**Background**
Laboratories dry down dissolved samples in a bench vacuum concentrator. Open microtubes spin in a heated, evacuated chamber, so that the liquid stays in the tips while the solvent boils off. Our concentrator needs a fixed-angle rotor for 1.5 mL tubes. Users lift it out for loading and washing.

**Goals**
- Carry forty open tubes, filled to 10 mm below the lip, without spilling at rest or at speed.
- Give at least 190 x g at every tube's mouth at the machine's 1,400 rpm.
- Rate every seat for 15 g at that speed. A filled tube weighs 2.8 g.
- Let tubes drop in and lift out by hand, and part loads be balanced in opposite pairs.
- Stand on a bench, fully loaded, without resting on the tubes.
- Let a damaged seat be renewed without scrapping the rotor.

**Constraints**
- Tubes: body 10.8 mm, rim 13 x 1.2 mm, overall length 39 to 41 mm.
- Spindle: 19.9 mm shaft above a 120 degree cone with a 30 mm outer edge. A 4.8 x 30 mm cross pin is centred 5 mm above that edge. An M8 knob bears on a 21 to 29 mm ring, 33 mm above the edge, with 600 N.
- Swept diameter with tubes: at most 310 mm. Rotor height: at most 65 mm.
- Empty mass: at most 400 g. Rim run-out when clamped: at most 0.5 mm.
- 4 to 65 °C; vapour and spills of water, ethanol and methanol; detergent and 70% ethanol cleaning. No autoclaving.
- 1,500 a year. A middle-priced accessory: cost matters, after safe running.
- We are a laboratory equipment maker with machining, sheet metal, assembly and balancing, and suppliers for mouldings, castings, turned parts, rubber, springs and catalogue hardware.

---

**What the spin asks of each seat**

At 1,400 rpm the rotor turns at 146.6 rad/s. For 190 x g, a tube's mouth must lie at least 190 × 9.81 / 146.6² = 87 mm from the axis.

The rated 15 g has its centre of mass about 126 mm out in the outermost seats. It pulls 0.015 × 146.6² × 0.126 = 41 N, straight outward. A filled 2.8 g tube pulls 7.6 N. The full rating at 65 °C is therefore the hard case, and ordinary work is about a fifth of it.

**Tubes at 45 degrees**

At rest the liquid lies level; at speed its surface stands almost parallel to the spindle. An open tube must hold its contents in both states. At 45 degrees the two cases are equal: the liquid has to stay half a bore below the lip, less than 5.4 mm. At 30 degrees to the spindle, the spinning case needs up to 5.4 × tan 60 = 9.4 mm, nearly all of the 10 mm allowed. I choose 45 degrees.

A conical wall at the same slope puts every tube square to the wall, so each seat is a plain round hole.

**Forty seats in two rings**

The seat I settle on below has a 20.5 mm flange. Forty of these in one ring would touch at a circle of 20.5 / sin 4.5° = 261 mm. The tube tips reach 28 mm further out on each side, which makes 317 mm against the permitted 310 mm.

Two rings of twenty, offset by 9 degrees, fit better. The flanges sit on circles of about 224 and 200 mm, with about 3 mm between neighbours. The mouths lie 110.6 and 98.6 mm from the axis, which gives about 242 and 216 x g. Every seat has an opposite one in its own ring, so part loads balance in pairs.

The wall climbs from a 168 mm floor to a 254 mm rim, just past the outer flanges. That makes the rotor 58 mm high.

**A tube needs more guidance than a thin wall gives**

A bare 11 mm hole in a 4.5 mm wall lets a 10.8 mm tube tilt by 0.2 / 4.5, or 2.5 degrees, and a damaged hole scraps the rotor. Moulded sockets would guide the tube, but they lie at 45 degrees to the mould's opening and would need forty angled slides.

I buy a stock nylon snap bushing for a 5/8 inch hole. Its 11 mm bore is 14.5 mm long, which cuts the tilt to about 0.8 degrees. The tube hangs by its rim on the flange. Part of the spin's pull acts along the tube and presses the flange onto the wall, so the snap doesn't carry the load.

**What the snap demands of the wall**

The bushing's barbs sit 6 mm below its flange. As the fingers bend inward, the barbs tip toward the flange and need room to swing out again. I make the seat 5.5 mm thick, leaving 0.5 mm.

A 21 mm flat in the conical wall seats each flange, and a 21 mm boss underneath gives the barbs a parallel face. The boss also lengthens the hole, which must resist the overhanging tube. The edges of flats and bosses flare at 50 degrees, 5 more than the wall's slope, so that they leave the mould along the spindle's axis.

The hole is reamed to 15.875 mm for a 15.9 mm barrel. When cool, that light press stops the bushing rocking or turning. At 65 °C plain polypropylene would open an estimated 0.02 mm of play; the glass-filled dish chosen below grows less, so the press may stay or tighten. The hot fit must be worked out from the chosen grade's growth, and the model's holes aren't yet sized for it. A 0.3 mm chamfer leads the barbs in.

**One white polypropylene dish**

Polypropylene stands up to water, ethanol and methanol. Polycarbonate is stiffer when hot, but methanol attacks it, and the press-fitted holes are under constant stress.

Plain polypropylene is too weak when hot: the full rating puts an estimated 7.8 MPa into the wall, and my limit at 65 °C is about 5.3 MPa. The dish is therefore a coupled polypropylene with 20% glass. The glass blunts steel cutters, so bore, cone and holes are cut with carbide.

A spun aluminium dish could meet the mass limit at about 1.5 mm thick and would be stronger when hot. It needs a separate hub, joined true, and gives each barrel a much shorter hole. Milling the dish from solid glass-filled polypropylene would start with a 3.1 kg blank for a part of about 289 g. At 1,500 a year I choose injection moulding.

Floor and wall are both 4.5 mm. The rim thickens into a 5 mm high hoop that stiffens the wall. The outside of the rim has 1 degree of draft; the foot ring and the hub's lower sleeve have 0.5.

**Centring on the cone, driving on the pin**

The bore has 0.1 mm of play, and polypropylene grows much more than steel as the chamber warms. The bore therefore can't be the centring face. A 120 degree seat in the hub's foot centres the rotor on the spindle's cone, and the 20 mm bore only keeps the hub's top on the axis. The knob's 600 N spreads over about 210 mm² of cone, under 3 MPa.

The bore is 11 mm long. Below it the hub is cored to about 23.5 mm, which leaves walls of 4 to 4.5 mm beside the 4.5 mm floor. A 30 degree lead guides the spindle into the bore.

A slot across the hub's foot, 5 mm wide and 8 mm deep, takes the cross pin. Its roof clears the pin by 0.6 mm, so the clamp load stays on the cone. Ramps at its mouth catch the pin from about 12 degrees either side, and the rotor's weight turns it home.

**Standing on the bench with tubes in**

The inner tubes' tips hang about 7 mm below the floor's underside. A foot ring of 164 mm diameter, 2.5 mm thick and 13.5 mm high, lifts them about 6.5 mm clear of the bench. It also stiffens the knee between floor and wall. Tipping the empty rotor takes about 3.5 × 83 / 44 = 6.6 N down on the rim.

**Making and assembling it**

1. Mould the dish through a central gate at the hub, with turning stock in the bore and cone. Let it shrink for a day.
2. Drill out the gate. Hold the rim in soft jaws, underside out, and turn bore and cone in one chucking so that they share an axis.
3. Locate on the cone; drill, ream and chamfer the forty holes on a tilted indexing jig. Wash.
4. Balance the dish.
5. Support the wall and press in each bushing from inside until both fingers click.
6. Check every snap from below and try a tube in every seat.

**Check against the brief**

- Forty tubes, balanced in pairs: met, if attached caps are turned clear of neighbouring tubes.
- No spilling at 10 mm below the lip: met; 5.4 mm is enough. Fuller tubes can spill.
- 190 x g at the mouths: met, 216 at the inner ring.
- Tubes in and out by hand: met with dry bushings, which leave 0.2 mm of play and have no latch. With bushings swollen by washing it isn't shown.
- 15 g a seat: missed on paper at 65 °C, and the main weakness. The forty loads put about 245 N of hoop tension into the wall, or 1.3 MPa across a section through one hole. Bending and the holes' edges raise that to an estimated 6.5 MPa. The spinning wall, about 150 g, and the bushings add (0.150 + 0.072) × 146.6² × 0.106 / 2π = 80 N, or 0.42 MPa, which a hole's edge can triple: 6.5 + 3 × 0.42 = 7.8 MPa in all. In plain polypropylene my limit at 65 °C, a third of yield, is about 5.3 MPa, which this exceeds by nearly half. Ordinary tubes load the seats about a fifth as much. The glass-filled grade must therefore keep a strength of at least 3 × 7.8 = 23.4 MPa at 65 °C, also across the flow. That leaves nothing for the press of hot or swollen bushings, which must be worked out and added, so I still count the rating as missed. Before release a grade must be shown to keep the strength needed, and the dish must pass a hot spin at the full rating.
- Standing loaded: met, about 6.5 mm clear.
- Renewable seats: to be tested. Pinching the barbs should free an empty bushing.
- Spindle, pin and knob: the sizes fit, but the hot clamp is still missed. A steady 600 N puts an estimated 6.4 MPa at the slot's roof. That is above plain polypropylene's 5.3 MPa limit, but the glass-filled grade should cover it, as it needs 3 × 6.4 = 19.2 MPa of the 23.4 MPa asked for. But its stiffer hub still grows more than the steel spindle and tightens the clamp as it warms, and the model has nothing to limit this. That rise must be worked out, along with the clamp force that creep takes away once the hub cools, and the clamp tested hot and after cooling, before release. If either is too great, the hub's top must be lowered to make room for a disc spring under the knob.
- Swept diameter: met, about 280 mm. The outer tips stand beyond the 254 mm rim, which doesn't shield them in handling.
- Height: met, 58 mm.
- Mass: met, about 361 g. The dish's 278 cm³ at 1.04 g/cm³ make 289 g, and the bushings 72 g.
- Run-out of 0.5 mm: to be tested on clamped rotors. The glass may warp the dish more than plain polypropylene would, which must be worked out before the mould is cut.
- Temperature: missed on paper at 65 °C, as is the 15 g rating; to be tested together with it in the glass-filled grade. The 4 °C end isn't shown: polypropylene loses toughness near freezing, so the grade's cold impact strength must be checked.
- Solvents and cleaning: to be tested. Both plastics withstand them, but nylon swells in water and alcohols, which may use up the tubes' play. As the hole confines the barrel, the swelling also loads the dish. Both effects must be worked out, and the bushing's bore or plastic changed if tubes would bind. The nylon bushings rule out strong acids.
- Cost: not costed. Mould, machining, balancing and bushings must be priced before the mould is ordered.

The snap also has little to spare: tolerances and barb movement may use 0.47 of its 0.5 mm. Bushing samples must confirm this before the mould is cut.

design.py (build123d, millimetres) builds the pieces and their assembly, and ends with product, the parts list, where each made piece names the folder of its shop programs. Its other words: bodies: what moves as one, the first standing still; joins: how the copies of a body hold; order: each copy with the way it comes from, and how far; show: about six seconds of the product at work; stands: false if it is held, hung or bolted down; mounted: what a wall, door or bench holds; spins: how it spins; part_of: the larger machine; yearly: how many are made in a year; spec: the ratings, loads, sizes and flows of such a product.

FILE: design.py
"""Fixed-angle rotor for a vacuum concentrator: a dish with forty snap bushings as seats for 1.5 mL tubes."""

import math

from build123d import *


DRAFT = 1
CORE_DRAFT = 0.5  # in bores and on ribs
EDGE_R = 0.8

# Dish
RIM_D = 254
RIM_W = 3  # flat top of the rim
RIM_H = 5  # the rim is a hoop that stiffens the wall
FLOOR_D = 168
FLOOR_Z = 18  # top of the floor, high enough to keep the tubes' tips off the bench
SLOPE = 45  # of the wall, and of the tubes to the spindle
WALL = 4.5  # floor and wall alike
KNEE_R = 2  # between floor and wall
FOOT_D = 164  # middle of a ring that stiffens the knee, and that the rotor stands on when off the spindle
FOOT_T = 2.5
ROOT_R = 1.2  # where foot ring and sleeve meet the floor

# Hub. It mates with the concentrator's spindle: a 19.9 shaft above a coned collar, with a cross pin 4.8 x 30 whose centre
# is 5 above the hub's foot. The spindle's own hold-down knob (M8, right hand) clamps the hub onto the cone
HUB_Z = FLOOR_Z + 18  # top, which the knob bears on
HUB_TOP_D = 31
HUB_BASE_D = 32
HUB_BLEND = 3
BORE_D = 20  # keeps the hub's top on the spindle's axis
BORE_CHAMFER = 0.3
BORE_H = 11  # below this the bore is cored wider, which evens the hub's wall with the floor
RELIEF_D = 23.5
RELIEF_LEAD = 30  # degrees, leads the spindle into the bore
SLEEVE_D = 31.5  # the hub below the floor
SLEEVE_Z = 3  # the hub's foot, clear of the bench
CONE_D = 30  # mouth of the seat that centres and carries the rotor
CONE_ANGLE = 120
SLOT_W = 5  # its flanks take the drive from the pin
SLOT_Z = 11  # its roof stays clear of the pin
SLOT_LEAD = 3  # ramps on which the rotor's weight turns the pin into the slot
SLOT_R = 2

# Bushing: a stock nylon snap bushing for a 5/8 inch hole in a thick panel
TUBE_HOLE_D = 11  # tube 1.5 hole: the tube's body is 10.8, and it hangs by its rim of 13
MOUTH = 0.5
FLANGE_D = 20.5
FLANGE_H = 2
BARREL_D = 15.9
BARREL_H = 12.5
GRIP = 6  # from the flange to the barbs
NOSE_D = 14.5  # the barrel tapers to this, so that the barbs stand out to be pinched
NOSE_H = 1.8  # closed ring that carries the fingers
FINGER_W = 4
FINGER_T = 0.8
SLIT = 0.8
BARB_D = 16.6
BARB_LAND = 0.2
RAMP_H = 2
TONGUE_H = 1.2  # the finger's tip stays in the hole, which keeps a loaded barb from splaying

# Seats
SEAT_CIRCLES = (224, 200)  # at the middle of the flanges, outer and inner ring
SEATS = 40
SEAT_PITCH = 360 / SEATS
HOLE_D = 25.4 * 5 / 8  # reamed: a light press fit on the barrel, so that the bushing neither rocks nor turns
HOLE_CHAMFER = 0.3  # leads the barbs in
FLAT_D = 21  # a flat in the wall seats each flange
FLAT_DEPTH = 0.2
BOSS_D = 21  # a boss under each seat lengthens the hole, which takes the tube's overhang
SNAP_PLAY = 0.5  # a bent finger tips its barb toward the flange, and needs this room to swing out behind the boss
SEAT_T = GRIP - SNAP_PLAY  # from the flat to the boss's face, which the barbs catch however they are turned
FLARE = SLOPE + 5  # the edges of flats and bosses leave the mould along the spindle's axis

# Service
RPM = 1400
SEAT_NEWTONS = 41  # the pull of the rated load, 15 g, in the outer ring at that speed; a full 1.5 mL tube pulls 7.6
LOAD_DEPTH = 18  # of a tube's centre of mass below its seat
WEIGHT = 3.5  # newtons, empty
KNOB_FREE, KNOB_HOME = 1440, 1460  # degrees from the start of its thread until it touches the hub, and until it is tight
KNOB_DRAG, KNOB_TORQUE = 10, 2000  # N mm
TUBE_TRAVEL = 38
TUBE_IN, TUBE_OUT = -0.012, 0.023  # newtons: a full tube's weight along its seat, less and plus friction


def tan(degrees):
    return math.tan(math.radians(degrees))


RIM_Z = FLOOR_Z + (RIM_D / 2 - RIM_W - FLOOR_D / 2) * tan(SLOPE)
HOOP_Z = RIM_Z - RIM_H
UNDER_Z = FLOOR_Z - WALL
BORE_Z = HUB_Z - BORE_H
CONE_Z = SLEEVE_Z + (CONE_D - RELIEF_D) / 2 / tan(CONE_ANGLE / 2)


def seat(number):
    """The middle of a seat's flat, with z along the tube toward its mouth. Seats alternate between the rings."""
    radius = SEAT_CIRCLES[number % 2] / 2 + FLANGE_H / 2 * math.sin(math.radians(SLOPE))
    on_wall = Pos(radius, 0, FLOOR_Z + (radius - FLOOR_D / 2) * tan(SLOPE)) * Rot(Y=-SLOPE)
    return Rot(Z=(number + 0.5) * SEAT_PITCH) * on_wall * Pos(Z=-FLAT_DEPTH)


PLACES = [seat(number) for number in range(SEATS)]


def near(sketch, *points):
    """The corners of a sketch that lie nearest to the points."""
    return [sketch.vertices().sort_by_distance(point)[0] for point in points]


def flared(diameter, height):
    """A round face on z = 0 whose edge flares upward."""
    return Solid.make_cone(diameter / 2, diameter / 2 + height * tan(FLARE), height)


def drive_slot():
    """The room for the spindle's cross pin, with a lead-in at the hub's foot."""
    lead_z, corner = SLEEVE_Z + SLOT_LEAD, (SLOT_W / 2, SLOT_Z)
    flank = SLOT_W / 2 + (SLOT_Z - lead_z) * tan(DRAFT)
    with BuildPart() as slot:
        with BuildSketch(Plane.XZ) as section:
            Polygon((0, 0), (flank + lead_z, 0), (flank, lead_z), corner, (0, SLOT_Z), align=None)
            fillet(near(section, corner), SLOT_R)
            mirror(about=Plane.YZ)
        extrude(amount=SLEEVE_D, both=True)
    return slot.part


def undrilled_dish():
    """Hub, floor, foot ring, wall and rim, with the drive slot and the bosses and flats for the seats."""
    bore_top, bore_end = (BORE_D / 2, HUB_Z), (BORE_D / 2, BORE_Z)
    relief_z = BORE_Z - (RELIEF_D - BORE_D) / 2 / tan(RELIEF_LEAD)
    relief_top = (RELIEF_D / 2 - (relief_z - CONE_Z) * tan(CORE_DRAFT), relief_z)
    cone = [(RELIEF_D / 2, CONE_Z), (CONE_D / 2, SLEEVE_Z)]
    sleeve, sleeve_root = (SLEEVE_D / 2, SLEEVE_Z), (SLEEVE_D / 2 + (UNDER_Z - SLEEVE_Z) * tan(CORE_DRAFT), UNDER_Z)
    sole = [((FOOT_D + side * FOOT_T) / 2, 0) for side in (-1, 1)]
    foot_in, foot_out = [(FOOT_D / 2 + side * (FOOT_T / 2 + UNDER_Z * tan(CORE_DRAFT)), UNDER_Z) for side in (-1, 1)]
    knee, heel = (FLOOR_D / 2, FLOOR_Z), (FLOOR_D / 2 + WALL * tan(SLOPE / 2), UNDER_Z)
    hoop = (heel[0] + (HOOP_Z - UNDER_Z) / tan(SLOPE), HOOP_Z)
    lip, brim = (RIM_D / 2 - RIM_W, RIM_Z), (RIM_D / 2 - RIM_H * tan(DRAFT), RIM_Z)
    hub_top, hub_base = (HUB_TOP_D / 2, HUB_Z), (HUB_BASE_D / 2, FLOOR_Z)
    with BuildPart() as dish:
        with BuildSketch(Plane.XZ) as section:
            Polygon(
                bore_top, bore_end, relief_top, *cone, sleeve, sleeve_root, foot_in, *sole, foot_out,
                heel, hoop, (RIM_D / 2, HOOP_Z), brim, lip, knee, hub_base, hub_top, align=None)
            fillet(near(section, hub_base), HUB_BLEND)
            fillet(near(section, relief_top, sleeve_root, foot_in, foot_out), ROOT_R)
            fillet(near(section, knee, heel), KNEE_R)
            fillet(near(section, lip, brim, hoop, hub_top, *sole), EDGE_R)
            chamfer(near(section, bore_top), BORE_CHAMFER)
        revolve(axis=Axis.Z)
        add(drive_slot(), mode=Mode.SUBTRACT)
        with Locations(*PLACES):
            add(Pos(Z=-SEAT_T) * flared(BOSS_D, SEAT_T / 2))
            add(flared(FLAT_D, FLANGE_H), mode=Mode.SUBTRACT)
    return dish.part


def make_rotor():
    """The dish with its forty holes, square to the wall."""
    with BuildPart() as dish:
        add(undrilled_dish())
        with Locations(*PLACES):
            CounterSinkHole(HOLE_D / 2, HOLE_D / 2 + HOLE_CHAMFER, depth=BARREL_H, counter_sink_angle=90)
    return dish.part


def make_bushing():
    """The flange's underside lies on z = 0. Two fingers rise from the nose and catch behind the seat's boss."""
    bore, barrel, barb = TUBE_HOLE_D / 2, BARREL_D / 2, BARB_D / 2
    root_z, tip_z = NOSE_H - BARREL_H, TONGUE_H - GRIP
    mouth, edge = (bore, FLANGE_H), (FLANGE_D / 2, FLANGE_H)
    with BuildPart() as fingers:
        with BuildSketch(Plane.XZ):
            Polygon(
                (bore, root_z), (bore + FINGER_T, root_z), (bore + FINGER_T, -GRIP - BARB_LAND - RAMP_H),
                (barb, -GRIP - BARB_LAND), (barb, -GRIP), (barrel, -GRIP), (barrel, tip_z), (bore, tip_z), align=None)
        revolve(axis=Axis.Z)
        Box(FINGER_W, FLANGE_D, 2 * BARREL_H, mode=Mode.INTERSECT)
    with BuildPart() as bushing:
        with BuildSketch(Plane.XZ) as section:
            Polygon(
                (bore, -BARREL_H), (NOSE_D / 2, -BARREL_H), (barrel, -GRIP), (barrel, 0), (FLANGE_D / 2, 0), edge, mouth,
                align=None)
            fillet(near(section, edge), EDGE_R)
            chamfer(near(section, mouth), MOUTH)
        revolve(axis=Axis.Z)
        with Locations((0, 0, (root_z + tip_z + SLIT) / 2)):  # a window round each finger
            Box(FINGER_W + 2 * SLIT, FLANGE_D, tip_z + SLIT - root_z, mode=Mode.SUBTRACT)
        add(fingers.part)
    return bushing.part


if __name__ == "__main__":
    rotor, bushing = make_rotor(), make_bushing()
    assembly = Compound(children=[
        Location() * rotor,  # Rotor-1
        *[place * bushing for place in PLACES],  # Bushing
    ])

BUSHINGS = {f"Bushing-{number}": Plane(place) for number, place in enumerate(PLACES, 1)}
ON_SPINDLE = HUB_Z - SLEEVE_Z
AT_HUB = [HUB_TOP_D / 2, 0, HUB_Z - 5]
AT_KNOB = [0, 0, HUB_Z + 10]
AT_RIM = [RIM_D / 2, 0, RIM_Z - RIM_H / 2]
AT_MOUTH = list((PLACES[0] * Pos(Z=FLANGE_H)).position)

product = {
    "name": "Vacuum concentrator rotor, 40 x 1.5 mL",
    "yearly": 1500,
    "part_of": "vacuum concentrator",
    "pieces": {
        "Rotor": {"folder": "rotor", "material": "PP-GF20", "finish": "white plastic"},
        "Bushing": {"bought": "nylon snap bushing, hole 5/8 inch, bore 11, head 20.5, panel to 6", "material": "pa66",
                    "finish": "black plastic", "grams": 1.8},
    },
    "bodies": {"rotor": ["Rotor-1", *BUSHINGS]},
    "joins": [[name, "Rotor-1", "snap"] for name in BUSHINGS],
    "spins": {"axis": [0, 0, 1], "at": [0, 0, 0]},  # with the concentrator's spindle, which is no piece of the rotor
    "order": [
        {"put": ["Rotor-1"]},
        *[{"put": [name], "from": list(place.z_dir), "travel": BARREL_H + 4} for name, place in BUSHINGS.items()],
    ],
    "show": [{"move": {"spin": 720}, "seconds": 6, "steady": True}],
    "spec": {
        "size": [RIM_D, RIM_D, RIM_Z],
        "grams": 361,
        "mates": [["Bushing-1", "tube 1.5 hole"]],
        "wetted": ["Rotor-1", *BUSHINGS],  # by vapour and spills; only the tubes touch the sample
        "meets": ["water", "ethanol", "methanol"],
        "range_c": [4, 65],
        "rpm": RPM,  # anticlockwise from above, so that starting tightens the knob
        "rcf": 305,
        "loads": [
            {"on": name, "newtons": SEAT_NEWTONS, "way": list(Vector(place.origin.X, place.origin.Y).normalized()),
             "at": list(place.origin - place.z_dir * LOAD_DEPTH)} for name, place in BUSHINGS.items()],
        "acts": [
            {"act": "lower onto spindle, slot in line with the pin", "mate": "concentrator spindle", "from": 0, "to": ON_SPINDLE,
             "grip": "Rotor-1", "at": AT_HUB, "by": ["weight"], "curve": [[0, -WEIGHT], [ON_SPINDLE, -WEIGHT]], "source": "worked"},
            {"act": "turn slot onto drive pin", "mate": "concentrator spindle", "from": 0, "to": 12, "grip": "Rotor-1", "at": AT_RIM,
             "by": ["weight on the slot's ramps"], "curve": [[0, -33], [11, -33], [12, 0]], "source": "worked"},
            {"act": "rotor fix", "mate": "concentrator hold-down knob", "from": 0, "to": KNOB_HOME, "at": AT_KNOB, "hold": "Rotor-1",
             "by": ["friction in the thread and on the hub's top"],
             "curve": [[0, KNOB_DRAG], [KNOB_FREE, KNOB_DRAG], [KNOB_HOME, KNOB_TORQUE]], "source": "usual for a rotor's knob"},
            {"act": "tube into hole", "mate": "tube 1.5", "from": 0, "to": TUBE_TRAVEL, "at": AT_MOUTH, "hold": "Rotor-1",
             "by": ["weight", "friction in the bore"], "curve": [[0, TUBE_IN], [TUBE_TRAVEL, TUBE_IN]], "source": "worked"},
            {"act": "index rotor", "mate": "concentrator spindle", "from": 0, "to": 180, "grip": "Rotor-1", "at": AT_RIM,
             "by": ["grease in the spindle's bearings"], "curve": [[0, 8], [5, 5], [180, 5]], "source": "usual for small ball bearings"},
            {"act": "tube from hole", "mate": "tube 1.5", "from": 0, "to": TUBE_TRAVEL, "at": AT_MOUTH, "hold": "Rotor-1",
             "by": ["weight", "friction in the bore"], "curve": [[0, TUBE_OUT], [TUBE_TRAVEL, TUBE_OUT]], "source": "worked"},
            {"act": "undo knob", "mate": "concentrator hold-down knob", "from": KNOB_HOME, "to": 0, "at": AT_KNOB, "hold": "Rotor-1",
             "by": ["friction in the thread and on the hub's top"],
             "curve": [[KNOB_HOME, 0.9 * KNOB_TORQUE], [KNOB_FREE, KNOB_DRAG], [0, KNOB_DRAG]], "source": "worked"},
            {"act": "lift", "mate": "concentrator spindle", "from": 0, "to": ON_SPINDLE, "grip": "Rotor-1", "at": AT_HUB,
             "by": ["weight"], "curve": [[0, WEIGHT], [ON_SPINDLE, WEIGHT]], "source": "worked"},
        ],
    },
    "stands": False,
    "mounted": ["Rotor-1"],  # at work it is clamped on the spindle
}
